**Background**

A club team fights in the 3 lb combat robot class and needs a new machine: a small radio-controlled robot on wheels with a drum spinner at the front. The team drives and repairs it itself, between bouts, with hand tools. Opponents weigh up to 1.36 kg. The arena floor is flat, with debris on it.

**Goals**

- Weapon: at least 150 J stored, within 3 s of starting.
- Ground speed: at least 3 m/s.
- Drives and fights either way up.
- When upright, gets under an opponent that stands 2 mm off the floor.
- One three-minute bout on one charge.
- A worn wheel is changed without opening the body. The battery is changed without unplugging anything else.

**Constraints**

- Mass ready to fight: 1,361 g at most (class limit).
- Fits a bay of 220 x 200 x 80 mm in the team's transport case.
- Uses the team's battery packs: 14.8 V, 850 mAh, 31 x 62 x 26 mm, 95 g, XT30 plug.
- Still runs after a flat landing at 40 g, either way up. Blows from opponents are harder and can't be predicted. Parts that wear may be replaced.
- Event rules: the weapon is locked mechanically outside the arena; one switch, reached from outside, cuts all power; a light shows that power is on; loss of radio signal stops every motor.
- Three robots a year, one to fight and two as spares, with interchangeable parts.
- Cost aim: 1,500 euros each for parts and shop work, with hardly any money for tooling.

The maker is a small prototype workshop with machining, sheet work, welding and plastic printing. It can call on foundries, moulders of plastic and rubber, finishers, circuit board makers and catalogue suppliers.

# The design

## What 1,361 g and 40 g ask for

The robot comes to an estimated 1,340 g, so 21 g is all that any alternative may add. A landing at 40 g is 1.34 x 9.81 x 40 = 526 N. The weapon draws the centre of mass about 35 mm ahead of mid-wheelbase, so the front wheels take (35 + 42.6)/85.2 = 91 %, or 240 N each. Upside down, the two front supports take a little over half, about 140 N each.

## Finding room and mass for the weapon

| Choice | Taken | Alternative | Why it loses |
|---|---|---|---|
| Weapon motor | inside the drum | 35 mm motor behind it, with a belt | 199 + 35 = 234 mm long; the case takes 220 |
| Rotor | aluminium drum in a steel striking frame | the same drum in steel | 84 g becomes about 234 g |
| Drive | one gearmotor a side, belts to both wheels | a gearmotor at each wheel | front and rear motors leave 85.2 - 22 = 63 mm between them; battery and board need 31 + 39 = 70 mm |
| Side rails | 9.5 mm HDPE | aluminium of equal mass | 3.3 mm thick, too thin for 3.5 mm screws in its edge |

Two rails carry everything. Each runs forward into an upright for the weapon, a fork below and a horn above. Battery, drive motors and power board follow each other from the rear, between two cross walls.

## A rotor for 19,200 rpm

The motor gives 1,300 rpm/V x 14.8 V = 19,200 rpm, or 63 m/s at the bars. Inertia, in 10⁻⁵ kg m², is 5.7 for the striking frame, 2.5 for the drum and 1.7 for magnets and bearings, 9.9 in all. That stores ½ x 9.9·10⁻⁵ x 2,010² = 200 J. The motor gives 7.3 mN m/A, so 0.18 N m at its 25 A limit. At constant torque, spin-up would take 1.1 s; torque falls off near full speed.

Two wear-steel bars are tenoned and welded into two plates. A bar weighs 18 g and pulls outward with about 2 kN, or 1 kN at each end. That bends it to at most 2,000 N x 53 mm / 8 / 51 mm³ = 260 MPa, against a yield point of about 1,200 MPa; the tenons, softened by welding, have still to be worked out before release. The closed frame traps the drum's two collars, so the drum can't walk out. Two 3 mm dowels, half in the drum and half in the left plate, stop it turning: 1.5 x 6.35 mm x 470 MPa x 19 mm x 2 = 170 N m.

The stator sits on a fixed carrier. Its leads leave at the right end, so both bearings lie to the left of the coils, 26.5 mm apart between centres. A blow on the right plate, 32.3 mm outside the first bearing, loads that bearing (26.5 + 32.3)/26.5 = 2.2 times. It therefore has two rows of balls. A fixed 10 mm shoulder screw clamps ring, carrier, bearing inner rings, spacer and left sleeve, all metal, so the plastic uprights don't creep under the clamp.

## Four wheels from two motors

Each gearmotor turns at 2,300 x 14.8 / 14 = 2,430 rpm. Pulleys of 22 and 42 teeth and 50.8 mm wheels make that 3.4 m/s. At its rated 0.14 N m a side pushes with 0.14 x 42/22 / 0.0254 = 10.5 N. That is 21 N in all against a weight of 13 N, so the wheels normally slip before the motors overheat.

There is no idler. Each axle stands 0.8 mm off centre in its boss, and turning the boss by 45 degrees either way moves the axle by 0.57 mm along the belt. The 8 mm axles stand out 20.7 mm from boss to mid-wheel: 240 N x 20.7 mm / 50 mm³ = 99 MPa.

## Fighting either way up

The beater sweeps 63.3 mm and clears the floor by 3.3 mm. Its top stands above the wheels, so horns 70.5 mm high carry the front when the robot is upside down, and the beater then clears by 3.2 mm. Of the wheels, only the rear pair then touches the floor. The fork tips are 0.8 mm thick and 0.3 mm off the floor, and lead the beater by about 2 mm. The weapon reverses, since bars that turn one way only would strike downward when the robot is inverted.

## Pieces for three robots a year

An injection mould can't be paid for by twelve hubs a year, so the cost aim decides for printing. Only the treads have a form tool, a small two-part mould.

| Pieces | Material | Process, and what it asks |
|---|---|---|
| Rails | HDPE | milled from faced plate; edge holes drilled in a jig |
| Walls, tray, plug clip, wire guard | PA12 | powder printing |
| Wheel hubs | PA12 | powder printing; bush seats reamed, since printed holes come out small |
| Wheel cores, switch guide, lock knob | PETG | filament printing, a flat face on the bed |
| Treads | rubber | pressed in a mould, stretched over a rib on the core and bonded |
| Lid, floor | aluminium 7075-T6 | laser cut, anodised |
| Motor plates | aluminium 6061-T6 | laser cut, then drilled and reamed |
| Pulleys, flanges, axle bosses | aluminium 6061-T6 | turned; grooves and eccentric seats milled |
| Drum, carrier, shaft ring, sleeve, spacer, lock pin | aluminium 7075-T6 | turned; the carrier's arms milled |
| Beater plates, bars | wear steel 450 HB | laser cut; plates bored for the press fit |
| Power board | FR4 | etched and soldered |
| Battery pads | foam | cut from sheet |

Motors, stator, magnet ring, bearings, bushes, belts, shoulder screws, controllers and plugs are catalogue parts, except that the axles' threads are shortened to 9 mm to stay clear of the battery.

## Power, and wires beside a spinning drum

Battery current passes a 30 A fuse and a screw switch that a hex key opens through the lid. A lamp lights the plastic guide round the key hole. The three controllers may draw 25 + 6 + 6 = 37 A during spin-up, which the fuse must bear for seconds. That is 37/30 = 1.23 times its rating, still to be checked against its time curve.

The weapon leads lie in a hook on the right upright and enter through a notch in the front wall. A hood, 1.5 mm clear of the right motor's turning can, keeps the battery's loose leads off it. The aerial lies along the plastic front wall, because lid and floor screen radio. All three controllers reverse, so their stop is at mid-stick; the receiver's failsafe must be set to it, to stop all motors.

For the pits, a 6.35 mm pin passes through the left upright into the right one, across the path of the beater.

## Building it and opening it again

1. Join rails and walls; fit gearmotors, bosses, hubs, belts and wheels.
2. Press the plates on the empty drum and weld the bars. Only then bond in bearings and magnets, away from the heat, and balance the rotor.
3. Slide stator and rotor in from the front; fit ring, screws and shaft, then the lock.
4. Fit the floor with tray and board from below, then plug clip, plugs, battery and lid.

One retaining ring frees a wheel. Nine screws free the lid, and the battery then lifts out with one plug to pull. The plug clip must come off before the floor does.

## Check against the brief

| Target | Verdict |
|---|---|
| 1,361 g | to be weighed; estimated at 1,340 g |
| 220 x 200 x 80 mm | met: 199 x 181 x 70.5, over the fork tips |
| 150 J in 3 s | to be tested; 200 J at no-load speed |
| 3 m/s | to be tested; 3.4 without load |
| Either way up | driving met: 3.3 and 3.2 mm under the beater, two driven wheels when inverted; fighting to be tested: the weapon reverses, so its bars can strike upward when inverted too. Its upward blows then press the horns against the floor, and a test must show that the beater stays clear of it |
| Under 2 mm | met with new forks: the tips reach 1.1 mm with the axle bosses at their middle setting. The stretched treads add 0.17 mm, and turning only the front bosses the full 45 degrees adds 0.48, so 1.75 mm at worst; tips 0.4 mm thicker would miss, at 2.15. With forks 3 mm shorter, an upright face taller than 27 mm would be struck by the beater about 1 mm before the tips got under it; these lead the beater by about 2 mm. Such tips wear sooner, and hold an opponent that scrapes the floor 2 mm off the beater |
| Debris on the floor | not shown: the belts run uncovered, the floor's 3.2 mm vents can let chips in to the motors, and the forks skim at 0.3 mm; driving over debris must show which of them need guards |
| Three-minute bout | to be tested; 0.85 Ah at an estimated 12 A lasts 4.2 min |
| 40 g landing | open: upside down, a horn yields below its load and must first be made deeper, see below; then to be tested either way up |
| Lock, switch, light, loss of signal | lock, switch and light met; loss of signal to be tested before release, and must stop the beater from either direction; the locked beater can still turn through about 140 degrees, but not spin |
| Wheel and battery changes | met |
| Three a year, interchangeable | met: no piece is fitted to one robot, and jigs place the drilled holes |
| 1,500 euros | not costed: part prices and shop hours must be added up first; served by printing, plate stock and catalogue drives |

Weak spots that stay open:

- A horn should begin to yield at about 125 N, below its 140 N, and give about 1.6 mm, half of the beater's clearance. Horns and forks are wearing parts, and a new one means a new rail. So the horn must be deepened where it leaves the upright, until it bears its load without yielding.
- The first spinner bearing is overhung, and is changed when it runs rough.
- Opponents' blows have no design figure.

design.py (build123d, millimetres) builds the pieces and their assembly, and ends with product, the parts list, where each made piece names the folder of its shop programs. Its other words: bodies: what moves as one, the first standing still; joins: how the copies of a body hold; joints: a tree, each at 0 in the pose drawn; after: joints that move first; loose: taken away before the rest moves; stops: copies that meet at the end of a range; couples: gears, screws, belts and cables; rolls: how it runs on the floor; cables: drawn only; order: each copy with the way it comes from, and how far; show: about six seconds of the product at work; along: threaded on before the wire is fixed; in_place: wound, tied or threaded where it sits; yearly: how many are made in a year; spec: the ratings, loads, sizes and flows of such a product; drives: what moves each axis. Part 1 of 2:

FILE: design.py
"""A 3 lb combat robot: four belt-driven wheels and a hub-motor drum spinner. x is forward, y left, z up."""

import math

from build123d import *


RIGHT, LEFT = -1, 1
SIDES = (RIGHT, LEFT)

# Axes
WHEEL_D, WHEEL_W = 50.8, 12.7
AXLE_X, AXLE_Z = 42.6, WHEEL_D / 2  # the belts are stretched by 0.1 %
SPIN_X, SPIN_Z = 97.5, 35
SPIN_POSE = -47

# Rails, faced to thickness. Horns and forks have their tips as new; they are meant to give and wear.
# The forks skim the floor, and upside down the horns keep the beater 3 mm off it.
RAIL_Y, RAIL_T, RAIL_H = 40, 9.5, 31.8
RAIL_OUT = RAIL_Y + RAIL_T
RAIL_LOW, RAIL_TOP = AXLE_Z - RAIL_H / 2, AXLE_Z + RAIL_H / 2
TAIL_X, NOSE_R = -61.5, 16.4
FORK_ROOT_X, FORK_HEEL_X, FORK_TIP_X = 85, 101, 131  # the tips lead the beater by 2 mm
FORK_HEEL_Z, FORK_LOW, FORK_TIP_H, FORK_SLOPE = 1.7, 0.3, 0.8, 25
FORK_BLEND_R, THROAT_R, HORN_THROAT_R = 15, 2.5, 3.5
HORN_ROOT_X, HORN_TIP, HORN_TIP_H = 73.5, (99.5, 70.5), 2.2
HORN_BACK, HORN_SLOPE = (83, 61), 62
FORK_THROAT, HORN_THROAT = -73, 104  # where fork and horn leave the upright's nose
HOUSING_W, HOUSING_DEPTH = 9.7, 2  # the walls are let into the rails
MOTOR_HOLE_D, LEAD_WAY_D = 23, 6  # the gearmotor comes out sideways with its leads

# Walls
WALL_T = 9.5
FRONT_WALL_X, REAR_WALL_X = 59.5, TAIL_X + WALL_T / 2
WALL_HALF = RAIL_Y + HOUSING_DEPTH
FRONT_SCREW_ZS, REAR_SCREW_ZS = [18], [AXLE_Z - 10.2, AXLE_Z + 10.2]
WALL_SCREWS = [(FRONT_WALL_X, z) for z in FRONT_SCREW_ZS] + [(REAR_WALL_X, z) for z in REAR_SCREW_ZS]
WALL_POCKET = (54, 10, 5)  # length, height, depth
NOTCH_H, NOTCH_DEPTH = 16, 7  # open at the top, for the weapon leads and the cooling air

# Lid and floor
LID_T, FLOOR_T = 1.52, 1.21  # stock aluminium sheet
SKIN_L, SKIN_W, SKIN_R = 126.5, 98.6, 5
SKIN_X = TAIL_X + SKIN_L / 2
LID_TOP, FLOOR_LOW = RAIL_TOP + LID_T, RAIL_LOW - FLOOR_T
RAIL_SCREW_Y = RAIL_Y + RAIL_T / 2
RAIL_SCREW_XS = [-17.5 + 35 * k for k in range(3)]
WALL_SCREW_YS = [14.2 * k for k in (-1, 0, 1)]
LID_SCREWS = [(x, s * RAIL_SCREW_Y) for s in SIDES for x in RAIL_SCREW_XS] + [(FRONT_WALL_X, y) for y in WALL_SCREW_YS]
FLOOR_SCREWS = LID_SCREWS + [(REAR_WALL_X, y) for y in WALL_SCREW_YS]
SKIN_HOLE_D, SKIN_PILOT_D, SKIN_PILOT_DEPTH = 3.8, 2.8, 9
GUIDE_X, GUIDE_D, GUIDE_H, GUIDE_BORE = -8.5, 11.5, 3.8, 3.5
GUIDE_HOLE_D, GUIDE_RELIEF_D = 8, 4.4
VENT_L, VENT_W, VENT_PITCH, VENT_COUNT, VENT_Y = 18, 3.2, 5.6, 4, 20  # under the drive motors
VENTS = [(0, s * (VENT_Y + VENT_PITCH * (k - (VENT_COUNT - 1) / 2))) for s in SIDES for k in range(VENT_COUNT)]

# Fasteners; metal threads without a locknut take threadlocker, except the switch's contact screw
M3_CLEAR, M4_CLEAR, M3_SINK = 3.4, 4.5, 6.8
M3_INSERT_D, M4_INSERT_D, INSERT_L = 4, 5, 6
M4_WASHER_T, AXLE_WASHER_T, M8_WASHER_T = 0.8, 1.6, 1.6
SMALL_HOLE_D, SMALL_PILOT_D, SMALL_PILOT_DEPTH = 3.2, 2.3, 7.5
LEAD_IN, SHAFT_LEAD_IN = 0.4, 0.5

# Drive: 2GT belts of 75 teeth
PLATE_T = 3.42  # stock aluminium plate
PLATE_OUT = RAIL_OUT + PLATE_T
MOTOR_PLATE_R, MOTOR_PLATE_PITCH = 4.6, 22.6
MOTOR_PLATE_SCREWS = [(u * MOTOR_PLATE_PITCH / 2, v * MOTOR_PLATE_PITCH / 2) for u in SIDES for v in SIDES]
GEARBOX_D, GEARBOX_L, MOTOR_BASE_L, MOTOR_L = 22, 21, 5.5, 41
GEARBOX_PILOT_D, GEARBOX_THREAD_L = 8, 6
GEARBOX_SCREWS = [(u * 8.5, 0) for u in SIDES]
OUTPUT_D, OUTPUT_FLAT, OUTPUT_L = 4, 1.5, 18.5
BELT_PITCH, BELT_TEETH, BELT_W, BELT_BACK, BELT_CORD = 2, 75, 5, 0.63, 0.254
TOOTH_H, TOOTH_CREST_R, TOOTH_FLANK_R, TOOTH_FLANK_X, TOOTH_ROOT_R = 0.75, 0.555, 1, 0.4, 0.15  # the belt's 2GT tooth
GROOVE_R, GROOVE_SINK, GROOVE_FLARE, GROOVE_LIP_R = 0.6, 0.2, 10, 0.2  # the pulleys' 2GT groove
MOTOR_TEETH, WHEEL_TEETH = 22, 42
PULLEY_W, PULLEY_MID_Y, BELT_GAP = 11.2, 61, 0.6
PULLEY_SPIGOT_D, PULLEY_PLAY, FLANGE_D, FLANGE_T = 10, 0.04, 19, 0.8
FLANGE_FLAT_D, FLANGE_FLARE, FLANGE_RIM_W = 15, 0.5, 0.5
STAKE_D, STAKE_H = 11, 0.4  # the spigot, spread over the flange
SET_SCREW_L = 4

# Wheels
WHEEL_Y, CORE_D, TREAD_EDGE_R = 67.3, 43.5, 1
CORE_RIB_W, CORE_RIB_H = 6, 1  # keys the tread
TREAD_GRIP = 0.4  # its bore is smaller than the core by this
HEX_AF, HEX_PLAY = 17, 0.3  # the hub keeps the full 17 that its retaining ring needs
HUB_Y, HUB_END_Y, HUB_NECK_D = 53.2, 83.2, 18
HUB_FLANGE_Y, HUB_FLANGE_D, HUB_FLANGE_T = 54.6, 29, 1
CLIP_GROOVE_D, CLIP_GROOVE_W, CLIP_T, CLIP_D = 16.2, 1.3, 1, 20.6  # DIN 471 17 x 1
BUSH_D, BUSH_L, BUSH_SEAT_D, HUB_RELIEF_D = 10, 10, 9.93, 8.8  # reamed seats
AXLE_D, AXLE_L, AXLE_HEAD_Y = 8, 40, 85  # ISO 7379 8 x 40
AXLE_THREAD_L = 9  # short, so that it ends at its nut, clear of the battery
SHOULDER_PLAY = 0.04  # ISO 7379 shoulders are f9
BOSS_D = 24.5
BOSS_SPIGOT_D, BOSS_BORE, RAIL_GRIP = 12, 6.4, 0.08
# The bosses are eccentric: with the axle slackened, a pin in the hole underneath turns one by up to 45 degrees
BOSS_THROW, BOSS_PIN_D, BOSS_PIN_DEPTH = 0.8, 2, 5
BOSS_Z = AXLE_Z - BOSS_THROW
AXLE_WEB_T, WEB_SQUEEZE = 6.3, 0.15  # the nut squeezes the rail by this much before it meets the boss
BOSS_SPIGOT_L = AXLE_WEB_T - WEB_SQUEEZE
BOSS_SEAT_DEPTH = PLATE_OUT - AXLE_HEAD_Y + AXLE_L
AXLE_WASHER_D, AXLE_RECESS_D = 15.9, 16.8

# Spinner, measured along y
BEATER_Y, BEATER_W, BEATER_T = -31.5, 66, 6.35
BEATER_RING_D, BEATER_BORE, BEATER_GRIP = 44.4, 38, 0.05
EAR_W, EAR_R, EAR_ROOT_R, EAR_TIP_R = 10.3, 31.3, 6, 0.5
BAR_T, BAR_W, TENON_W, TENON_PLAY = 4.76, 8, 5.2, 0.2  # the welds close the play
BAR_R = EAR_R - BAR_W
KEY_D, KEY_L, KEY_PLAY, KEY_GRIP = 3, 8, 0.02, 0.02  # two dowels lie half in the drum and half in the left plate, and bear 170 N m
KEYS = [(s * BEATER_BORE / 2, 0) for s in SIDES]
DRUM_D, COLLAR_D, COLLAR_W, COLLAR_RAMP = 39, 42.5, 3, 3
CAN_D, CAN_BORE, CAN_L, BOND = 35, 32.4, 28, 0.05
MAGNETS, MAGNET_W, MAGNET_L, MAGNET_BORE = 14, 5.2, 22, 29
STATOR_D, STATOR_BORE, STATOR_L, STATOR_Y = 28, 13, 20, -27
STATOR_TEETH, STATOR_YOKE_D, STATOR_TOOTH_W, COIL_END = 12, 16, 2, 3.5
BEARING_D, BEARING_W, BEARING_RING_D = 26, 8, 15.1  # 6000 ZZ at the left end
DOUBLE_W, BEARING_Y = 12, -2  # 3000 ZZ next to the coils: two rows of balls, since the motor end overhangs it
BEARING_BOND = 0.025  # for retaining compound that lets go without heat
SEAT_CLOSING = 0.03  # the plates' grip closes the two seats under them, which are cut larger by this
BEARING_FLOAT = 0.15  # the left bearing stands clear of its shoulder, so that the shaft's clamp misses the balls
DRUM_RELIEF_D, DRUM_BORE, DRUM_HOLLOW_D, DRUM_LAND = 31, 23, 33, 3
SHAFT_D, SHAFT_L, SHAFT_THREAD_L = 10, 100, 13  # ISO 7379 10 x 100
SPACER_D, SLEEVE_D, TUBE_EDGE = 13.5, 14, 0.3
SPACER_COLLAR_D, SPACER_COLLAR_W, SPACER_NOSE = DRUM_BORE - 0.6, 1.5, 1
SEAT_BOSS_D, SEAT_H, SEAT_THREAD_D, SHOULDER_ROOM = 15, 6.5, 8, 0.7
SEAT_SCREW_R, SEAT_SCREW_L, SEAT_SINK = 12, 13, 5.7
SEAT_SCREWS = [(u * SEAT_SCREW_R, v * SEAT_SCREW_R) for u, v in ((1, 0), (0, 1), (-1, 0), (0, -1))]
CARRIER_D, CARRIER_T, CARRIER_ARM_W, CARRIER_ROOT_R = 34, 7, 8.5, 3
CARRIER_STEP_D = 14
STATOR_SCREWS = [(12.5, 0), (0, 9.5), (-12.5, 0), (0, -9.5)]
BEATER_END_Y = BEATER_Y + BEATER_W
SPACER_L = BEATER_END_Y - BEARING_Y - DOUBLE_W - BEARING_W
SLEEVE_L = RAIL_OUT - BEATER_END_Y
SEAT_BORE_L = SHAFT_L - PLATE_OUT - BEATER_END_Y + SHOULDER_ROOM
CARRIER_L = BEARING_Y + RAIL_Y

# Weapon lock: a pin through the left upright into the right one, across the path of the ears. It is pulled out in the arena
LOCK_R, LOCK_ANGLE = 27, -140
LOCK_X, LOCK_Z = SPIN_X + LOCK_R * math.cos(math.radians(LOCK_ANGLE)), SPIN_Z + LOCK_R * math.sin(math.radians(LOCK_ANGLE))
LOCK_D, LOCK_L, LOCK_TIP = 6.35, 104, 1.5
LOCK_HOLE_D, LOCK_SEAT_DEPTH, LOCK_LEAD_IN = 6.5, 7, 0.6
LOCK_RING_BORE, LOCK_RING_CORD, LOCK_GROOVE_W = 4, 1.5, 2  # the O-ring snaps through the left upright and stands behind it
KNOB_D, KNOB_RIM_D, KNOB_L, KNOB_RIM_W, KNOB_DEPTH, KNOB_PLAY = 11, 17, 16, 2, 8, 0.15
LOCK_GROOVE_AT = KNOB_DEPTH + RAIL_T + LOCK_RING_CORD / 2

# Wire guard on the right upright
GUARD_AT, GUARD_SLOPE = (71.5, 28.3), 15
GUARD_L, GUARD_WAY, GUARD_WALL, GUARD_MOUTH = 8, (8.6, 3.2), 1.4, 1.8
GUARD_FOOT_W, GUARD_EAR_T, GUARD_HOLES = 6.4, 2.6, [(0.2, 8.7), (1.8, 14.6)]
GUARD_COS, GUARD_SIN = math.cos(math.radians(GUARD_SLOPE)), math.sin(math.radians(GUARD_SLOPE))
GUARD_SCREWS = [(GUARD_AT[0] + u * GUARD_COS - v * GUARD_SIN, GUARD_AT[1] - u * GUARD_SIN - v * GUARD_COS) for u, v in GUARD_HOLES]

# Tray, battery, switch and lamp
TRAY_T, TRAY_WALL, TRAY_REAR_X, TRAY_FRONT_X, TRAY_HALF = 1.6, 1.4, -51.3, 54.2, 34
PACK_X, PACK_SIZE, PACK_PLAY, CRADLE_H = -33.6, (31, 62, 26), 0.8, 17
SHIELD_H = 26  # the cradle's thick ends stand between the pack and the rear axles
STRUT_T, STRUT_POST_D, STRUT_PLAY = 1.8, 7, 0.3  # its front wall runs from rail to rail: it centres the tray and keeps the rails off the pack
STRUT_X = PACK_X + PACK_SIZE[0] / 2 + PACK_PLAY + STRUT_T / 2
TRAY_SCREWS = [(STRUT_X, s * (RAIL_Y - STRUT_PLAY - STRUT_POST_D / 2)) for s in SIDES]
PAD_SIZE, PAD_Y, PAD_SQUEEZE = (26, 18, 2), 19, 0.3
PACK_Z = RAIL_TOP - PAD_SIZE[2] + PAD_SQUEEZE - PACK_SIZE[2] / 2
PAD_BED_Z = 2 * PACK_Z - RAIL_TOP
PACK_EDGE_R, RIBBON_W, RIBBON_T, RIBBON_TAB_L = 2, 15, 0.3, 19
CHANNEL_W, CHANNEL_FRONT_X, CHANNEL_H, TRAY_RIB_H = 9.4, 12, 31.4, 2.7  # 2.4 clear of the motors' cans
SWITCH_SIZE, SWITCH_Z, SWITCH_SCREW_PITCH, SWITCH_TAB_Y, SWITCH_TAB_L = (16, 12, 6.5), 26.5, 11, 3, 3
SWITCH_HOLE_D, SWITCH_PILOT_D, SWITCH_FOOT_T = 2.4, 1.7, 3
CONTACT_LIFT, CONTACT_L, CONTACT_HEAD_H, CONTACT_PITCH, CONTACT_TURNS = 1.5, 6, 2, 0.5, 3
CONTACT_Z = SWITCH_Z + CONTACT_LIFT + CONTACT_L
GUIDE_STEM = LID_TOP - CONTACT_Z - CONTACT_HEAD_H - CONTACT_TURNS * CONTACT_PITCH
SWITCH_SCREWS = [(GUIDE_X + s * SWITCH_SCREW_PITCH / 2, 0) for s in SIDES]
LAMP_X, LAMP_Z, LAMP_BRIDGE_T = 7, 38, 3
LAMP_BRIDGE_GAP = 2  # the switch's silicone leads are pressed through it, one by one

# Power board and what it carries
BOARD_X, BOARD_SIZE, BOARD_T, BOARD_R, BOARD_LIFT = 34.5, (39, 76.5), 1.6, 1.2, 4
BOARD_STEP_X, BOARD_FRONT_W = 36, 71  # it lifts out past the front axles' nuts
BOARD_TOP = RAIL_LOW + BOARD_LIFT + BOARD_T
BOARD_SCREWS, BOARD_HOLE_D = [(19.5, 0), (49, -29), (49, 29)], 3.2
BOARD_RIBS = [(21.5, -26), (21.5, 26), (47, 2)]
MR30_PITCH, XT30_PITCH, PH_PITCH = 3.5, 5, 2
SOCKET_H, PLUG_H, PLUG_DEPTH, PLUG_T = 9, 7, 5, 5.2
SOCKET_WALL, PLUG_GRIP = 0.7, 0.04
LAMP_SOCKET_H, LAMP_PLUG_H = 6, 2
MODULE_LIFT, PIN_TAIL = 1.5, 2.6
HOLDER_SIZE, FUSE_SIZE, BLADE_SIZE, BLADE_PITCH, BLADE_DEPTH = (16, 6.7, 7.4), (10.9, 3.6, 8.8), (2.8, 0.8, 7.5), 8.1, 6.5  # mini blade fuse
DRIVE_ESC_SIZE, WEAPON_ESC_SIZE, RECEIVER_SIZE = (12, 22, 4.5), (14, 28, 5.5), (10, 16, 3)
# Pins as (x, y, hole). A controller has plus, signal and minus at one end and its three phases at the other.
DRIVE_ESC_PINS = [(k * MR30_PITCH, y, 0.9 if (k, y) == (0, -9) else 1.3) for y in (-9, 9) for k in (-1, 0, 1)]
WEAPON_ESC_PINS = [(k * 4.5, y, 0.9 if (k, y) == (0, -11.5) else 2) for y in (-11.5, 11.5) for k in (-1, 0, 1)]
RECEIVER_PINS = [(-3.5, 2.54 * k, 0.9) for k in range(-2, 3)]
MR30_PINS = [(k * MR30_PITCH, 0, 1.8) for k in (-1, 0, 1)]
XT30_PINS = [(k * XT30_PITCH / 2, 0, 2.2) for k in SIDES]
PH_PINS = [(k * PH_PITCH / 2, 0, 0.8) for k in SIDES]
FUSE_PINS = [(u * 4.96, v * 1.7, 1.78) for u in SIDES for v in SIDES]
SWITCH_PADS = [(0, k * 3.5, 2.2) for k in (1, -1)]
# Places as (x, y, turn)
DRIVE_ESC_AT = {RIGHT: (21.5, -21, 180), LEFT: (21.5, 21, 0)}
DRIVE_SOCKET_AT = {RIGHT: (21.5, -35.2, 180), LEFT: (21.5, 35.2, 0)}
WEAPON_ESC_AT, WEAPON_SOCKET_AT = (46.5, 1.5, 180), (46.5, -16, 180)
RECEIVER_AT, BATTERY_PADS_AT = (33.5, -28.1, 0), (32.2, 30, 180)
LAMP_SOCKET_AT, SWITCH_PADS_AT, FUSE_AT = (33, -4.5, 90), (33, 15.5, 0), (40.5, 24.5, -90)
BOARD_PARTS = {
    "A1": (WEAPON_ESC_AT, WEAPON_ESC_PINS),
    "A2": (DRIVE_ESC_AT[RIGHT], DRIVE_ESC_PINS),
    "A3": (DRIVE_ESC_AT[LEFT], DRIVE_ESC_PINS),
    "A4": (RECEIVER_AT, RECEIVER_PINS),
    "F1": (FUSE_AT, FUSE_PINS),
    "J1": (BATTERY_PADS_AT, XT30_PINS),
    "J2": (WEAPON_SOCKET_AT, MR30_PINS),
    "J3": (DRIVE_SOCKET_AT[RIGHT], MR30_PINS),
    "J4": (DRIVE_SOCKET_AT[LEFT], MR30_PINS),
    "J5": (LAMP_SOCKET_AT, PH_PINS),
    "SW1": (SWITCH_PADS_AT, SWITCH_PADS),
}

# The battery's XT30 hangs on flying leads. It lies in a clip just under the lid, and is lifted out to be pulled apart
XT30_W, LINK_X, LINK_Y, LINK_Z = 10.2, BATTERY_PADS_AT[0], 4, 37
HOLD_Y, HOLD_T, HOLD_FOOT_T, HOLD_POST = -9.6, 2.8, 2, (19, 26, 25)  # the post: from x, to x, up to z
HOLD_JAW_T, HOLD_PLAY, HOLD_BARB, HOLD_BARB_H = 1.2, 0.1, 0.5, 1.2
# The clip's hood keeps the battery's loose leads off the right motor's turning can; pressed down, its tail lands on the tray's strut
HOOD_GAP, HOOD_T, HOOD_LAP = 1.5, 1.2, 1.5
HOOD_R, HOOD_Z = GEARBOX_D / 2 + HOOD_GAP, RAIL_LOW + CRADLE_H + STRUT_PLAY
HOOD_TAIL_X, HOOD_END_Y = STRUT_X - STRUT_T / 4, RIGHT * (RAIL_OUT - GEARBOX_L - MOTOR_BASE_L + HOOD_LAP)

UP = (Align.CENTER, Align.CENTER, Align.MIN)
DOWN = (Align.CENTER, Align.CENTER, Align.MAX)


def polar(radius, angle):
    return radius * math.cos(math.radians(angle)), radius * math.sin(math.radians(angle))


def nearest(vertices, point):
    return vertices.sort_by_distance((*point, 0))[0]


def pulley_radius(teeth):
    """Over the tips of a 2GT pulley."""
    return teeth * BELT_PITCH / math.tau - BELT_CORD


def pulley_section(teeth, turn=0):
    """Grooves with a round root, flared flanks and rounded lips. Unturned, one lies on +x."""
    tip = pulley_radius(teeth)
    with BuildSketch() as groove:
        with BuildLine():
            root = CenterArc((-GROOVE_SINK, 0), GROOVE_R, 90 + GROOVE_FLARE, 180 - 2 * GROOVE_FLARE)
            Polyline(root @ 0, root @ 0 + polar(GROOVE_R, GROOVE_FLARE), root @ 1 + polar(GROOVE_R, -GROOVE_FLARE), root @ 1)
        make_face()
    with BuildSketch() as section:
        with Locations(Rot(Z=turn)):
            Circle(tip)
        with PolarLocations(tip, teeth, turn):
            add(groove.sketch, mode=Mode.SUBTRACT)
        fillet([v for v in section.vertices() if math.hypot(v.X, v.Y) > tip - 0.01], GROOVE_LIP_R)
    return section.sketch


def half_section(points):
    """The (radius, z) outline of a round piece."""
    with BuildSketch(Plane.XZ) as section:
        with BuildLine():
            Polyline(*points, close=True)
        make_face()
    return section.sketch


def pin_places(at, pins):
    """The (x, y, hole) of a part's pins in the robot."""
    x, y, turn = at
    c, s = polar(1, turn)
    return [(x + u * c - v * s, y + u * s + v * c, hole) for u, v, hole in pins]


# ---------------------------------------------------------------- Frame


def rail_profile():
    """Rail, horn, upright and fork, seen from the right."""
    axis = Vector(SPIN_X, SPIN_Z)
    fork_foot, horn_foot = (axis + polar(NOSE_R, a) for a in (FORK_THROAT, HORN_THROAT))
    horn_root, horn_lip = (HORN_ROOT_X, RAIL_TOP), (HORN_TIP[0], HORN_TIP[1] - HORN_TIP_H)
    fork_root, fork_heel, fork_tip = (FORK_ROOT_X, RAIL_LOW), (FORK_HEEL_X, FORK_HEEL_Z), (FORK_TIP_X, FORK_LOW + FORK_TIP_H)
    with BuildSketch() as profile:
        with BuildLine():
            Polyline(horn_root, (TAIL_X, RAIL_TOP), (TAIL_X, RAIL_LOW), fork_root, fork_heel, (FORK_TIP_X, FORK_LOW), fork_tip)
            fork_throat = JernArc(fork_foot, polar(1, FORK_THROAT - 90), THROAT_R, 90 - FORK_THROAT - FORK_SLOPE)
            Line(fork_throat @ 1, fork_tip)
            ThreePointArc(fork_foot, axis + (NOSE_R, 0), horn_foot)
            horn_throat = JernArc(horn_foot, polar(1, HORN_THROAT + 90), HORN_THROAT_R, HORN_SLOPE - HORN_THROAT - 90)
            TangentArc(horn_throat @ 1, horn_lip, tangent=horn_throat % 1)
            Line(horn_lip, HORN_TIP)
            ThreePointArc(HORN_TIP, HORN_BACK, horn_root)
        make_face()
        fillet(nearest(profile.vertices(), horn_root), THROAT_R)
        fillet([nearest(profile.vertices(), p) for p in (fork_root, fork_heel)], FORK_BLEND_R)
    return profile.sketch


def rail_blank():
    """What both rails share. The inner face lies at z = 0."""
    with BuildPart() as rail:
        extrude(rail_profile(), amount=RAIL_T)
        with Locations((FRONT_WALL_X, AXLE_Z), (REAR_WALL_X, AXLE_Z)):
            Box(HOUSING_W, RAIL_H, HOUSING_DEPTH, align=UP, mode=Mode.SUBTRACT)
        with Locations(*WALL_SCREWS):
            Hole(M4_CLEAR / 2)
        with Locations((-AXLE_X, BOSS_Z), (AXLE_X, BOSS_Z)):
            Hole(BOSS_SPIGOT_D / 2)
        with Locations((-AXLE_X, AXLE_Z), (AXLE_X, AXLE_Z)):
            Cylinder(AXLE_RECESS_D / 2, RAIL_T - AXLE_WEB_T, align=UP, mode=Mode.SUBTRACT)
        with Locations((0, AXLE_Z)):
            Hole(MOTOR_HOLE_D / 2)
            with Locations((MOTOR_HOLE_D / 2, 0)):
                Hole(LEAD_WAY_D / 2)
            with Locations(*MOTOR_PLATE_SCREWS):
                Hole(M3_CLEAR / 2)
                Cylinder(M3_INSERT_D / 2, INSERT_L + 1, align=UP, mode=Mode.SUBTRACT)
        with Locations((SPIN_X, SPIN_Z)):
            Hole(SLEEVE_D / 2)
        with Locations(Plane((LOCK_X, LOCK_Z, 0), z_dir=(0, 0, -1))):
            CounterSinkHole(LOCK_HOLE_D / 2, LOCK_HOLE_D / 2 + LOCK_LEAD_IN, LOCK_SEAT_DEPTH, 90)
        for z, way in ((RAIL_TOP, 1), (RAIL_LOW, -1)):
            with Locations(*[Plane((x, z, RAIL_T / 2), z_dir=(0, way, 0)) for x in RAIL_SCREW_XS]):
                Hole(SKIN_PILOT_D / 2, SKIN_PILOT_DEPTH)
    return rail.part


def make_right_rail():
    with BuildPart() as rail:
        add(rail_blank())
        with Locations((SPIN_X, SPIN_Z)):
            with Locations(*STATOR_SCREWS):
                Hole(M3_CLEAR / 2)
        with Locations(*GUARD_SCREWS):
            Cylinder(SMALL_PILOT_D / 2, SMALL_PILOT_DEPTH, align=UP, mode=Mode.SUBTRACT)
    return rail.part


def make_left_rail():
    with BuildPart() as rail:
        add(mirror(rail_blank(), about=Plane.XY, mode=Mode.PRIVATE))
        with Locations((SPIN_X, SPIN_Z)):
            with Locations(*SEAT_SCREWS):
                Hole(SMALL_PILOT_D / 2)
        with Locations(Plane((LOCK_X, LOCK_Z, -RAIL_T), z_dir=(0, 0, -1))):
            CounterSinkHole(LOCK_HOLE_D / 2, LOCK_HOLE_D / 2 + LOCK_LEAD_IN, RAIL_T / 2, 90)
    return rail.part


def wall_blank(inward, screw_heights, pilot_faces):
    """A cross wall, centred on its origin; its pocket faces the way inward along x."""
    with BuildPart() as wall:
        Box(WALL_T, 2 * WALL_HALF, RAIL_H)
        chamfer(wall.edges().filter_by(Axis.Z), LEAD_IN)
        with BuildSketch(Plane.YZ.offset(inward * WALL_T / 2)):
            RectangleRounded(*WALL_POCKET[:2], 3)
        extrude(amount=-inward * WALL_POCKET[2], mode=Mode.SUBTRACT)
        with Locations(*[Plane((0, s * WALL_HALF, z - AXLE_Z), z_dir=(0, s, 0)) for s in SIDES for z in screw_heights]):
            CounterBoreHole(M4_CLEAR / 2, M4_INSERT_D / 2, INSERT_L + 1, INSERT_L + 3)
        with Locations(*[Plane((0, y, way * RAIL_H / 2), z_dir=(0, 0, way)) for way in pilot_faces for y in WALL_SCREW_YS]):
            Hole(SKIN_PILOT_D / 2, SKIN_PILOT_DEPTH)
    return wall.part


def make_front_wall():
    with BuildPart() as wall:
        add(wall_blank(-1, FRONT_SCREW_ZS, (1, -1)))
        with BuildSketch(Plane.YZ):
            with Locations((RIGHT * WALL_HALF, RAIL_H / 2)):
                RectangleRounded(2 * NOTCH_DEPTH, 2 * NOTCH_H, 2)
        extrude(amount=WALL_T, both=True, mode=Mode.SUBTRACT)
    return wall.part


def make_rear_wall():
    return wall_blank(1, REAR_SCREW_ZS, (-1,))


def skin(thickness, screws):
    with BuildPart() as plate:
        with BuildSketch():
            with Locations((SKIN_X, 0)):
                RectangleRounded(SKIN_L, SKIN_W, SKIN_R)
        extrude(amount=thickness)
        with Locations(*screws):
            Hole(SKIN_HOLE_D / 2)
    return plate.part


def make_lid():
    with BuildPart() as lid:
        add(skin(LID_T, LID_SCREWS))
        with Locations((GUIDE_X, 0)):
            Hole(GUIDE_HOLE_D / 2)
    return lid.part


def make_floor():
    with BuildPart() as floor:
        add(skin(FLOOR_T, FLOOR_SCREWS))
        with Locations(*BOARD_SCREWS, *TRAY_SCREWS):
            Hole(M3_CLEAR / 2)
        with BuildSketch():
            with Locations(*VENTS):
                SlotOverall(VENT_L, VENT_W)
        extrude(amount=FLOOR_T, mode=Mode.SUBTRACT)
    return floor.part


def make_switch_guide():
    """Leads the hex key to the switch, keeps its screw from falling out, and glows over the lamp."""
    with BuildPart() as guide:
        Cylinder(GUIDE_D / 2, GUIDE_H, align=UP)
        fillet(guide.edges().sort_by(Axis.Z)[-1], 1)
        Cylinder(GUIDE_HOLE_D / 2 - 0.1, GUIDE_STEM, align=DOWN)
        chamfer(guide.edges().sort_by(Axis.Z)[0], LEAD_IN)
        Hole(GUIDE_BORE / 2)
        Cylinder(GUIDE_RELIEF_D / 2, GUIDE_STEM, align=DOWN, mode=Mode.SUBTRACT)
    return guide.part


def make_wire_guard():
    """A hook with its foot on +y; the silicone leads are pressed in past its lip, one by one."""
    way_w, way_h = GUARD_WAY
    near, far = (Vector(hole) for hole in GUARD_HOLES)
    with BuildPart() as guard:
        with BuildSketch():
            SlotCenterPoint((near + far) / 2, far, GUARD_FOOT_W)
            with Locations((near.X, way_w / 2)):
                Rectangle(GUARD_FOOT_W, near.Y - way_w / 2, align=(Align.CENTER, Align.MIN))
        extrude(amount=GUARD_EAR_T)
        Box(GUARD_L, way_w + 2 * GUARD_WALL, way_h + GUARD_WALL, align=UP)
        Box(GUARD_L, way_w, way_h, align=UP, mode=Mode.SUBTRACT)
        with Locations((0, -way_w / 2)):
            Box(GUARD_L, way_w, GUARD_MOUTH, align=UP, mode=Mode.SUBTRACT)
        with Locations(*GUARD_HOLES):
            Hole(SMALL_HOLE_D / 2)
    return guard.part


def make_tray():
    """Battery cradle, switch tower and board seat; keeps all wiring off the floor plate, and the leads of switch and lamp off the motor cans."""
    room_l, room_w = (size + 2 * PACK_PLAY for size in PACK_SIZE[:2])
    switch_end, tower_h = GUIDE_X + SWITCH_SIZE[0] / 2 + 0.5, SWITCH_Z - RAIL_LOW
    wall_ys = [s * (CHANNEL_W + TRAY_WALL) / 2 for s in SIDES]
    from_x = (Align.MIN, Align.CENTER, Align.MIN)
    with BuildPart() as tray:
        with Locations(*TRAY_SCREWS):
            Cylinder(STRUT_POST_D / 2, CRADLE_H, align=UP)
        chamfer(tray.edges().group_by(Axis.Z)[-1], 1)
        with BuildSketch():
            with Locations(((TRAY_REAR_X + TRAY_FRONT_X) / 2, 0)):
                RectangleRounded(TRAY_FRONT_X - TRAY_REAR_X, 2 * TRAY_HALF, 2)
            with GridLocations(1, 2 * VENT_Y, 1, 2):
                RectangleRounded(VENT_L + 1, (VENT_COUNT - 1) * VENT_PITCH + VENT_W + 1, 2, mode=Mode.SUBTRACT)
        extrude(amount=TRAY_T)
        # Cradle
        cradle_l = STRUT_X + STRUT_T / 2 - TRAY_REAR_X
        with Locations((TRAY_REAR_X, 0)):
            Box(cradle_l, 2 * TRAY_HALF, SHIELD_H, align=from_x)
        with Locations((TRAY_REAR_X, 0, CRADLE_H)):
            Box(cradle_l, room_w, SHIELD_H, align=from_x, mode=Mode.SUBTRACT)
        chamfer(tray.edges().group_by(Axis.Z)[-1].filter_by(Axis.X).group_by(lambda edge: abs(edge.center().Y))[0], 1)
        with Locations((PACK_X, 0, TRAY_T)):
            Box(room_l, room_w, CRADLE_H, align=UP, mode=Mode.SUBTRACT)
        with Locations(*[(PACK_X, s * PAD_Y) for s in SIDES]):
            Box(*PAD_SIZE[:2], PAD_BED_Z - RAIL_LOW, align=UP)
        with Locations(*[Plane((x, y, 0), z_dir=(0, 0, -1)) for x, y in TRAY_SCREWS]):
            Hole(SMALL_PILOT_D / 2, SKIN_PILOT_DEPTH)
        # Switch tower, and the channel for its leads
        with Locations(*[(STRUT_X, y) for y in wall_ys]):
            Box(switch_end - STRUT_X, TRAY_WALL, tower_h, align=from_x)
        with Locations(*[(switch_end, y) for y in wall_ys]):
            Box(CHANNEL_FRONT_X - switch_end, TRAY_WALL, CHANNEL_H, align=from_x)
        with Locations((STRUT_X, 0, tower_h - SKIN_PILOT_DEPTH)):
            Box(switch_end - STRUT_X, CHANNEL_W, SKIN_PILOT_DEPTH, align=from_x)
        with Locations(*[(x, y, tower_h) for x, y in SWITCH_SCREWS]):
            Hole(SWITCH_PILOT_D / 2, SKIN_PILOT_DEPTH)
        with Locations((LAMP_X - LAMP_BRIDGE_T / 2, 0, LAMP_Z - RAIL_LOW)):
            with Locations((0, RIGHT * LAMP_BRIDGE_GAP / 2)):
                Box(LAMP_BRIDGE_T, CHANNEL_W - LAMP_BRIDGE_GAP, 2 * (RAIL_LOW + CHANNEL_H - LAMP_Z))
            Cylinder(1.6, LAMP_BRIDGE_T, rotation=(0, 90, 0), mode=Mode.SUBTRACT)
        # Board seat
        with Locations(*[(CHANNEL_FRONT_X, y) for y in wall_ys]):
            Box(TRAY_FRONT_X - CHANNEL_FRONT_X, TRAY_WALL, TRAY_RIB_H, align=from_x)
        with Locations(*BOARD_RIBS):
            Box(10, 2, BOARD_LIFT, align=UP)
        with Locations(*BOARD_SCREWS):
            Cylinder(M3_INSERT_D, BOARD_LIFT, align=UP)
            Hole(M3_INSERT_D / 2)
    return tray.part


def make_plug_clip():
    """Stands under the board's rear nut, with a lip over the board's edge; two jaws snap over the battery plug, and a hood covers the right motor's can. The foot lies at z = 0."""
    (screw_x, screw_y), (post_rear, post_front, post_top) = BOARD_SCREWS[0], HOLD_POST
    board_edge, half = BOARD_X - BOARD_SIZE[0] / 2, XT30_W / 2 + HOLD_PLAY
    seat, catch = LINK_Z - PLUG_T / 2 - BOARD_TOP, LINK_Z + PLUG_T / 2 + HOLD_PLAY - BOARD_TOP
    jaw = [(half + HOLD_JAW_T, seat - 3), (half + HOLD_JAW_T, catch + HOLD_BARB_H), (half, catch + HOLD_BARB_H), (half - HOLD_BARB, catch + HOLD_BARB), (half, catch), (half, seat)]
    axis, eaves = (0, AXLE_Z - BOARD_TOP), HOOD_Z - BOARD_TOP
    arm = [(0, jaw[0][1]), (0, eaves), (HOOD_R + HOOD_T, eaves), (post_rear, eaves + HOOD_R + HOOD_T - post_rear)]
    with BuildPart() as clip:
        with BuildSketch(Plane.XZ.offset(-HOLD_Y)):
            with BuildLine():
                Polyline(
                    (post_rear, 0), (post_front, 0), (post_front, post_top - BOARD_TOP),
                    *[(LINK_X + u, v) for u, v in jaw], *[(LINK_X - u, v) for u, v in reversed(jaw)], *arm, close=True,
                )
            make_face()
            with Locations(axis):
                Circle(HOOD_R, mode=Mode.SUBTRACT)
        extrude(amount=HOLD_T, dir=(0, 1, 0))
        with BuildSketch(Plane.XZ.offset(-HOOD_END_Y)):
            with Locations(axis):
                Circle(HOOD_R + HOOD_T)
            split(bisect_by=Plane.ZX.offset(eaves))
            with Locations((HOOD_TAIL_X, eaves)):
                Rectangle(-HOOD_TAIL_X, HOOD_T, align=Align.MIN)
            with Locations(axis):
                Circle(HOOD_R, mode=Mode.SUBTRACT)
        extrude(amount=HOLD_Y + HOLD_T - HOOD_END_Y, dir=(0, 1, 0))
        with Locations((board_edge - 0.2 - TRAY_WALL, HOLD_Y)):
            foot_w = screw_y + M3_INSERT_D - HOLD_Y
            Box(post_front - board_edge + 0.2 + TRAY_WALL, foot_w, HOLD_FOOT_T, align=Align.MIN)
            Box(TRAY_WALL, foot_w, 1, align=(Align.MIN, Align.MIN, Align.MAX))
        with Locations((screw_x, screw_y)):
            Hole(M3_CLEAR / 2)
    return clip.part


def make_battery_pad():
    with BuildPart() as pad:
        with BuildSketch():
            RectangleRounded(*PAD_SIZE[:2], 3)
        extrude(amount=PAD_SIZE[2])
    return pad.part


# ---------------------------------------------------------------- Drive


def make_motor_plate():
    with BuildPart() as plate:
        with BuildSketch():
            RectangleRounded(RAIL_H, RAIL_H, MOTOR_PLATE_R)
        extrude(amount=PLATE_T)
        Hole(GEARBOX_PILOT_D / 2)
        with Locations(*[(x, y, PLATE_T) for x, y in MOTOR_PLATE_SCREWS + GEARBOX_SCREWS]):
            CounterSinkHole(M3_CLEAR / 2, M3_SINK / 2, counter_sink_angle=90)
    return plate.part


def make_gearmotor():
    """Planetary gearbox, motor base and can; the mounting face lies at z = 0."""
    with BuildPart() as motor:
        Cylinder(GEARBOX_D / 2, MOTOR_L, align=DOWN)
        chamfer(motor.edges().sort_by(Axis.Z)[0], 1.5)
        Cylinder(GEARBOX_PILOT_D / 2 - 0.03, 2, align=UP)
        with BuildSketch(Plane.XY.offset(-GEARBOX_L), Plane.XY.offset(-GEARBOX_L - MOTOR_BASE_L)):
            Circle(GEARBOX_D / 2)
            Circle(GEARBOX_D / 2 - 0.8, mode=Mode.SUBTRACT)
        extrude(amount=0.25, both=True, mode=Mode.SUBTRACT)
        with Locations((0, 0, 2)):
            Hole(OUTPUT_D / 2 + 0.02, 10)
        with Locations(*GEARBOX_SCREWS):
            Hole(1.5, GEARBOX_THREAD_L)
    return motor.part


def make_gearmotor_shaft():
    with BuildPart() as shaft:
        with Locations((0, 0, -8)):
            Cylinder(OUTPUT_D / 2 - 0.01, OUTPUT_L + 8, align=UP)
        chamfer(shaft.edges().sort_by(Axis.Z)[-1], 0.3)
        with Locations((OUTPUT_FLAT + 1, 0, PLATE_T)):
            Box(2, OUTPUT_D, OUTPUT_L, align=UP, mode=Mode.SUBTRACT)
    return shaft.part


def pulley_body(spigot_length, head_height=0):
    """Centred on its origin, with a tooth and the set screw on +x."""
    with BuildPart() as pulley:
        with BuildSketch(Plane.XY.offset(-PULLEY_W / 2)):
            add(pulley_section(MOTOR_TEETH, 180 / MOTOR_TEETH))
        extrude(amount=PULLEY_W)
        Cylinder((PULLEY_SPIGOT_D - PULLEY_PLAY) / 2, PULLEY_W + 2 * spigot_length)
        if head_height:
            with Locations(*[(0, 0, s * (PULLEY_W / 2 + spigot_length + head_height / 2)) for s in SIDES]):
                Cylinder(STAKE_D / 2, head_height)
        Hole(OUTPUT_D / 2)
        with Locations(Plane.YZ):
            Cylinder(1.5, FLANGE_D / 2, align=UP, mode=Mode.SUBTRACT)
    return pulley.part


def make_motor_pulley():
    """Carries both belts of a side; between them a set screw bears on the shaft's flat. Its spigots are staked over the flanges."""
    return pulley_body(FLANGE_T, STAKE_H)


def flange_outline():
    """(radius, z), from the bore along the belt's side; the rim flares away from the belt."""
    bore, flat, rim, top = PULLEY_SPIGOT_D / 2, FLANGE_FLAT_D / 2, FLANGE_D / 2, FLANGE_T + FLANGE_FLARE
    return [(bore, 0), (flat, 0), (rim, FLANGE_FLARE), (rim, top), (rim - FLANGE_RIM_W, top), (flat, FLANGE_T), (bore, FLANGE_T)]


def make_pulley_flange():
    with BuildPart() as flange:
        revolve(half_section(flange_outline()), Axis.Z)
    return flange.part


def belt_tooth():
    """Stands on the belt's land at x = 0 and points to +x."""
    centre = Vector(0, -TOOTH_FLANK_X)
    waist = centre + polar(TOOTH_FLANK_R, 90 - math.degrees(math.asin(TOOTH_ROOT_R / (TOOTH_FLANK_R + TOOTH_ROOT_R))))
    shoulder = centre + (Vector(TOOTH_H - TOOTH_CREST_R, 0) - centre).normalized() * TOOTH_FLANK_R
    foot = Vector(0, math.sqrt((TOOTH_FLANK_R + TOOTH_ROOT_R) ** 2 - TOOTH_ROOT_R**2) - TOOTH_FLANK_X)
    with BuildSketch() as tooth:
        with BuildLine():
            Polyline((-BELT_CORD, 0), (-BELT_CORD, foot.Y), foot)
            RadiusArc(foot, waist, -TOOTH_ROOT_R)
            RadiusArc(waist, shoulder, TOOTH_FLANK_R)
            mirror(about=Plane.XZ)
            ThreePointArc(shoulder, (TOOTH_H, 0), (shoulder.X, -shoulder.Y))
        make_face()
    return tooth.sketch


def make_belt():
    """Round the motor pulley at the origin and the wheel pulley on +x."""
    small, large = pulley_radius(MOTOR_TEETH), pulley_radius(WHEEL_TEETH)
    leave = 90 + math.degrees(math.asin((large - small) / AXLE_X))

    def loop(lift):
        (ax, ay), (bx, by) = polar(small + lift, leave), polar(large + lift, leave)
        with BuildLine() as line:
            ThreePointArc((-small - lift, 0), polar(small + lift, 135), (ax, ay))
            Line((ax, ay), (AXLE_X + bx, by))
            ThreePointArc((AXLE_X + bx, by), (AXLE_X + large + lift, 0), (AXLE_X + bx, -by))
            Line((AXLE_X + bx, -by), (ax, -ay))
            ThreePointArc((ax, -ay), polar(small + lift, -135), (-small - lift, 0))
        return line.wire()

    cord = loop(BELT_CORD)
    stations = [(cord.param_at_point((-small - BELT_CORD, 0, 0)) + k / BELT_TEETH) % 1 for k in range(BELT_TEETH)]
    inside = [(cord.position_at(at), cord.tangent_at(at).cross(Vector(0, 0, 1))) for at in stations]
    teeth = [Plane(place + way * (BELT_CORD - 0.02), x_dir=way) for place, way in inside]
    back, land, tooth = Face(loop(BELT_BACK)), Face(loop(0.01)), belt_tooth()
    with BuildPart() as belt:
        with BuildSketch(Plane.XY.offset(-BELT_W / 2)):
            add(back)
            add(land, mode=Mode.SUBTRACT)
            with Locations(*teeth):
                add(tooth)
        extrude(amount=BELT_W)
    return belt.part


def make_axle_boss():
    """Spreads the axle's load into the rail and tensions its belt. The flange's underside lies at z = 0, and the throw on +x."""
    with BuildPart() as boss:
        Cylinder(BOSS_D / 2, PLATE_T, align=UP)
        Cylinder((BOSS_SPIGOT_D + RAIL_GRIP) / 2, BOSS_SPIGOT_L, align=DOWN)
        chamfer([boss.edges().sort_by(Axis.Z)[k] for k in (0, -1)], LEAD_IN)
        with Locations((BOSS_THROW, 0, PLATE_T)):
            CounterBoreHole(BOSS_BORE / 2, AXLE_D / 2, BOSS_SEAT_DEPTH)
        chamfer(boss.edges().group_by(Axis.Z)[-1].sort_by(SortBy.LENGTH)[0], LEAD_IN)
        with Locations(Plane((-BOSS_D / 2, 0, PLATE_T / 2), z_dir=(-1, 0, 0))):
            Hole(BOSS_PIN_D / 2, BOSS_PIN_DEPTH)
    return boss.part


def make_wheel_hub():
    """Flange, pulley, hexagon and ring groove, from the rail outward."""
    flange_z, wheel_z, length = HUB_FLANGE_Y - HUB_Y, WHEEL_Y - HUB_Y, HUB_END_Y - HUB_Y
    with BuildPart() as hub:
        Cylinder(HUB_NECK_D / 2, flange_z, align=UP)
        with Locations((0, 0, flange_z)):
            Cylinder(HUB_FLANGE_D / 2, HUB_FLANGE_T, align=UP)
        with BuildSketch(Plane.XY.offset(flange_z + HUB_FLANGE_T)):
            add(pulley_section(WHEEL_TEETH))
        extrude(amount=wheel_z - flange_z - HUB_FLANGE_T)
        with BuildSketch(Plane.XY.offset(wheel_z)):
            RegularPolygon(HEX_AF / 2, 6, major_radius=False)
        extrude(amount=WHEEL_W)
        Cylinder(CLIP_GROOVE_D / 2, length, align=UP)
        with Locations((0, 0, wheel_z + WHEEL_W + CLIP_GROOVE_W)):
            Cylinder(HEX_AF / 2, length - wheel_z - WHEEL_W - CLIP_GROOVE_W, align=UP)
        chamfer(hub.edges().sort_by(Axis.Z)[-1], LEAD_IN)
        Hole(HUB_RELIEF_D / 2)
        with Locations(Plane.XY.offset(length), Plane((0, 0, 0), z_dir=(0, 0, -1))):
            Hole(BUSH_SEAT_D / 2, BUSH_L)
    return hub.part


def make_hub_bush():
    return ring(BUSH_D + 0.03, AXLE_D + 0.01, BUSH_L, 0.3)


def core_rib():
    low, high = (WHEEL_W - CORE_RIB_W) / 2, (WHEEL_W + CORE_RIB_W) / 2
    foot, crest, flank = CORE_D / 2, CORE_D / 2 + CORE_RIB_H, 1.25 * CORE_RIB_H
    return half_section([(foot - 1, low), (foot, low), (crest, low + flank), (crest, high - flank), (foot, high), (foot - 1, high)])


def make_wheel_core():
    with BuildPart() as core:
        Cylinder(CORE_D / 2, WHEEL_W, align=UP)
        revolve(core_rib(), Axis.Z)
        with BuildSketch():
            RegularPolygon((HEX_AF + HEX_PLAY) / 2, 6, major_radius=False)
        extrude(amount=WHEEL_W, mode=Mode.SUBTRACT)
        chamfer(core.faces().sort_by(Axis.Z)[0].inner_wires()[0].edges(), LEAD_IN)
    return core.part


def make_tread():
    """Moulded by itself, then stretched over the core, whose rib keys it, and bonded."""
    with BuildPart() as tread:
        Cylinder(WHEEL_D / 2, WHEEL_W, align=UP)
        fillet(tread.edges().filter_by(GeomType.CIRCLE), TREAD_EDGE_R)
        Hole((CORE_D - TREAD_GRIP) / 2)
        revolve(core_rib(), Axis.Z, mode=Mode.SUBTRACT)
    return tread.part


def make_wheel_clip():
    """DIN 471 17 x 1, its lugs on +x."""
    lugs = [polar(CLIP_GROOVE_D / 2 + 1.9, s * 15) for s in SIDES]
    with BuildPart() as clip:
        with BuildSketch():
            with Locations((-0.4, 0)):
                Circle(CLIP_D / 2 - 0.4)
            with Locations(*lugs):
                Circle(2)
                Circle(0.85, mode=Mode.SUBTRACT)
            Circle(CLIP_GROOVE_D / 2, mode=Mode.SUBTRACT)
            with Locations((CLIP_D / 2, 0)):
                Rectangle(8, 1.4, mode=Mode.SUBTRACT)
        extrude(amount=CLIP_T)
    return clip.part

# ---------------------------------------------------------------- Spinner


def drum_outline():
    """(radius, z) along the outside, from the motor end."""
    spigot = (BEATER_BORE + BEATER_GRIP) / 2
    end = [(spigot - LEAD_IN, 0), (spigot, LEAD_IN), (spigot, BEATER_T), (COLLAR_D / 2, BEATER_T), (COLLAR_D / 2, BEATER_T + COLLAR_W), (DRUM_D / 2, BEATER_T + COLLAR_W + COLLAR_RAMP)]
    return end + [(r, BEATER_W - z) for r, z in reversed(end)]


def drum_bore():
    """(radius, z) through the magnet seat, the coil relief, both bearing seats and the hollow between them, from the motor end."""
    can, seat = (CAN_D + BOND + SEAT_CLOSING) / 2, (BEARING_D + BEARING_BOND) / 2
    end_seat, land, hollow = seat + SEAT_CLOSING / 2, DRUM_BORE / 2, DRUM_HOLLOW_D / 2
    mouth, far = BEARING_Y - BEATER_Y, BEATER_W - BEARING_W - BEARING_FLOAT
    near = mouth + DOUBLE_W
    return [
        (can + 0.3, 0), (can, 0.3), (can, CAN_L), (DRUM_RELIEF_D / 2, CAN_L), (DRUM_RELIEF_D / 2, mouth),
        (seat + LEAD_IN, mouth), (seat, mouth + LEAD_IN), (seat, near), (land, near),
        (land, near + DRUM_LAND), (hollow, near + DRUM_LAND), (hollow, far - DRUM_LAND), (land, far - DRUM_LAND),
        (land, far), (end_seat, far), (end_seat, BEATER_W - LEAD_IN), (end_seat + LEAD_IN, BEATER_W),
    ]


def make_drum():
    with BuildPart() as drum:
        revolve(half_section(drum_outline() + drum_bore()[::-1]), Axis.Z)
        with Locations(*[(x, y, BEATER_W) for x, y in KEYS]):
            Hole((KEY_D - KEY_GRIP) / 2, KEY_L)
    return drum.part


def beater_plate_profile():
    with BuildSketch() as profile:
        Circle(BEATER_RING_D / 2)
        Rectangle(2 * EAR_R, EAR_W)
        fillet([v for v in profile.vertices() if abs(v.X) < EAR_R - 1], EAR_ROOT_R)
        fillet([v for v in profile.vertices() if abs(v.X) > EAR_R - 1], EAR_TIP_R)
    return profile.sketch


def make_beater_plate():
    """The bars lie against the outer ends of the mortises, and are welded there."""
    with BuildPart() as plate:
        extrude(beater_plate_profile(), amount=BEATER_T)
        Hole(BEATER_BORE / 2)
        with GridLocations(2 * BAR_R + TENON_W - TENON_PLAY, 1, 2, 1):
            Box(TENON_W + TENON_PLAY, BAR_T + TENON_PLAY, BEATER_T, align=UP, mode=Mode.SUBTRACT)
    return plate.part


def make_keyed_beater_plate():
    """The left plate, with a groove for each dowel in the root of its ear."""
    with BuildPart() as plate:
        add(make_beater_plate())
        with Locations(*KEYS):
            Hole((KEY_D + KEY_PLAY) / 2)
    return plate.part


def make_beater_bar():
    """Lies flat along x, with the striking edge on +y and a tenon at each end."""
    with BuildPart() as bar:
        with BuildSketch():
            Rectangle(BEATER_W, TENON_W, align=(Align.CENTER, Align.MIN))
            chamfer(vertices(), 0.5)
            Rectangle(BEATER_W - 2 * BEATER_T - TENON_PLAY, BAR_W, align=(Align.CENTER, Align.MIN))
        extrude(amount=BAR_T)
    return bar.part


def carrier_cross():
    with BuildSketch() as cross:
        Rectangle(CARRIER_D + 2, CARRIER_ARM_W)
        Rectangle(CARRIER_ARM_W, CARRIER_D + 2)
        fillet([v for v in cross.vertices() if math.hypot(v.X, v.Y) < CARRIER_ARM_W], CARRIER_ROOT_R)
        Circle(CARRIER_D / 2, mode=Mode.INTERSECT)
    return cross.sketch


def shaft_bore():
    """Cuts the way for the spinner's shaft, with its lead-in."""
    CounterSinkHole(SHAFT_D / 2, SHAFT_D / 2 + SHAFT_LEAD_IN, counter_sink_angle=90)


def make_stator_carrier():
    """Four arms against the upright, and a tube for the stator that ends on the first bearing's inner ring."""
    with BuildPart() as carrier:
        extrude(carrier_cross(), amount=CARRIER_T)
        Cylinder(CARRIER_STEP_D / 2, STATOR_Y + RAIL_Y, align=UP)
        Cylinder((STATOR_BORE - BOND) / 2, CARRIER_L, align=UP)
        chamfer(carrier.edges().sort_by(Axis.Z)[-1], TUBE_EDGE)
        with Locations(Plane((0, 0, 0), z_dir=(0, 0, -1))):
            shaft_bore()
        with Locations(*STATOR_SCREWS):
            Hole(1.5)
    return carrier.part


def stator_section():
    with BuildSketch() as section:
        Circle(STATOR_D / 2)
        Circle(STATOR_D / 2 - 0.9, mode=Mode.SUBTRACT)
        with PolarLocations(STATOR_D / 2, STATOR_TEETH, 180 / STATOR_TEETH):
            Rectangle(3, 1.4, mode=Mode.SUBTRACT)
        with PolarLocations((STATOR_D + STATOR_YOKE_D) / 4 - 0.5, STATOR_TEETH):
            Rectangle((STATOR_D - STATOR_YOKE_D) / 2, STATOR_TOOTH_W)
        Circle(STATOR_YOKE_D / 2)
        Circle(STATOR_BORE / 2, mode=Mode.SUBTRACT)
    return section.sketch


def make_stator():
    with BuildPart() as stator:
        extrude(stator_section(), amount=STATOR_L)
    return stator.part


def make_windings():
    """A coil round each tooth, joined by the ring of cross-overs at the lead end."""
    inner, outer = STATOR_YOKE_D / 2 + 0.3, STATOR_D / 2 - 1.3
    with BuildPart() as coil:
        with BuildSketch(Plane.YZ.offset(inner)):
            with Locations((0, STATOR_L / 2)):
                SlotOverall(STATOR_L + 2 * COIL_END, 4.2, rotation=90)
                Rectangle(STATOR_TOOTH_W, STATOR_L, mode=Mode.SUBTRACT)
        extrude(amount=outer - inner)
    with BuildPart() as windings:
        with PolarLocations(0, STATOR_TEETH):
            add(coil.part)
        with BuildSketch(Plane.XY.offset(-COIL_END + 0.8)):
            Circle(outer - 0.8)
            Circle(inner + 0.6, mode=Mode.SUBTRACT)
        extrude(amount=1.5)
    return windings.part


def make_magnet_ring():
    with BuildPart() as can:
        Cylinder(CAN_D / 2, CAN_L, align=UP)
        Hole(CAN_BORE / 2)
        with BuildSketch(Plane.XY.offset(STATOR_Y - BEATER_Y - (MAGNET_L - STATOR_L) / 2)):
            with PolarLocations(MAGNET_BORE / 2 + 1, MAGNETS):
                Rectangle(2, MAGNET_W)
        extrude(amount=MAGNET_L)
    return can.part


def make_shaft_ring():
    """Its sleeve passes through the right upright and meets the stator carrier, so that the shaft clamps metal only. The flange lies on the upright at z = 0."""
    with BuildPart() as plate:
        Cylinder(NOSE_R, PLATE_T, align=UP)
        Cylinder((SLEEVE_D + RAIL_GRIP) / 2, RAIL_T, align=DOWN)
        chamfer([plate.edges().sort_by(Axis.Z)[k] for k in (0, -1)], TUBE_EDGE)
        with Locations((0, 0, PLATE_T)):
            shaft_bore()
            with Locations(*STATOR_SCREWS):
                CounterSinkHole(M3_CLEAR / 2, M3_SINK / 2, counter_sink_angle=90)
    return plate.part


def make_bearing_spacer():
    """Two collars keep it within 0.3 of the drum's axis until the shaft comes through."""
    with BuildPart() as spacer:
        Cylinder(SPACER_D / 2, SPACER_L, align=UP)
        chamfer(spacer.edges().filter_by(GeomType.CIRCLE), TUBE_EDGE)
        with Locations((0, 0, SPACER_NOSE), (0, 0, SPACER_L - SPACER_NOSE - SPACER_COLLAR_W)):
            Cylinder(SPACER_COLLAR_D / 2, SPACER_COLLAR_W, align=UP)
        with Locations(Plane.XY.offset(SPACER_L), Plane((0, 0, 0), z_dir=(0, 0, -1))):
            shaft_bore()
    return spacer.part


def make_shaft_sleeve():
    """Carries the shaft's left end and takes its thread; the flange lies on the upright at z = 0."""
    with BuildPart() as sleeve:
        Cylinder(NOSE_R, PLATE_T, align=UP)
        Cylinder(SEAT_BOSS_D / 2, SEAT_H, align=UP)
        Cylinder((SLEEVE_D + RAIL_GRIP) / 2, SLEEVE_L, align=DOWN)
        Hole(SEAT_THREAD_D / 2)
        with Locations(Plane((0, 0, -SLEEVE_L), z_dir=(0, 0, -1))):
            Hole(SHAFT_D / 2, SEAT_BORE_L)
        chamfer(sleeve.edges().group_by(Axis.Z)[0], TUBE_EDGE)
        with Locations(*[(x, y, PLATE_T) for x, y in SEAT_SCREWS]):
            CounterSinkHole(SMALL_HOLE_D / 2, SEAT_SINK / 2, counter_sink_angle=90)
    return sleeve.part


def bearing_inner_ring(width):
    return ring(BEARING_RING_D, SHAFT_D, width)


def bearing_outer_ring(width):
    """With its balls and shields."""
    with BuildPart() as outer:
        add(ring(BEARING_D, BEARING_D - 3.4, width, 0.3))
        with Locations((0, 0, 0.3)):
            add(ring(BEARING_D - 3, BEARING_RING_D + 0.1, width - 0.6))
    return outer.part


def make_lock_pin():
    """The knob's end lies at z = 0."""
    with BuildPart() as pin:
        Cylinder(LOCK_D / 2, LOCK_L, align=UP)
        chamfer(pin.edges().sort_by(Axis.Z)[0], LEAD_IN)
        chamfer(pin.edges().sort_by(Axis.Z)[-1], LOCK_TIP)
        with BuildSketch(Plane.XY.offset(LOCK_GROOVE_AT)):
            Circle(LOCK_D)
            Circle(LOCK_RING_BORE / 2, mode=Mode.SUBTRACT)
        extrude(amount=LOCK_GROOVE_W / 2, both=True, mode=Mode.SUBTRACT)
    return pin.part


def make_lock_knob():
    """Stops on the left upright at z = 0; the rim is for two fingers."""
    neck, rim = KNOB_D / 2, KNOB_RIM_D / 2
    with BuildPart() as knob:
        revolve(half_section([(0, 0), (neck, 0), (neck, KNOB_L - KNOB_RIM_W - rim + neck), (rim, KNOB_L - KNOB_RIM_W), (rim, KNOB_L), (0, KNOB_L)]), Axis.Z)
        chamfer(knob.edges().sort_by(Axis.Z)[-1], LEAD_IN)
        Cylinder((LOCK_D + KNOB_PLAY) / 2, KNOB_DEPTH, align=UP, mode=Mode.SUBTRACT)
    return knob.part


def make_lock_ring():
    with BuildPart() as o_ring:
        Torus((LOCK_RING_BORE + LOCK_RING_CORD) / 2, LOCK_RING_CORD / 2)
    return o_ring.part


# ---------------------------------------------------------------- Electrics


def make_power_board():
    with BuildPart() as board:
        with BuildSketch():
            with Locations((BOARD_X, 0)):
                Rectangle(*BOARD_SIZE)
            with Locations(*[(BOARD_STEP_X, s * (BOARD_FRONT_W + BOARD_SIZE[1]) / 2) for s in SIDES]):
                Rectangle(*BOARD_SIZE, align=(Align.MIN, Align.CENTER), mode=Mode.SUBTRACT)
            fillet(vertices(), BOARD_R)
            with Locations(*BOARD_SCREWS):
                Circle(BOARD_HOLE_D / 2, mode=Mode.SUBTRACT)
            for at, pins in BOARD_PARTS.values():
                for x, y, hole in pin_places(at, pins):
                    with Locations((x, y)):
                        Circle(hole / 2, mode=Mode.SUBTRACT)
        extrude(amount=BOARD_T)
    return board.part


def solder_pins(pins, height):
    with BuildPart() as posts:
        for x, y, hole in pins:
            with Locations((x, y, -PIN_TAIL)):
                Cylinder(hole / 2 - 0.1, PIN_TAIL + height, align=UP)
    return posts.part
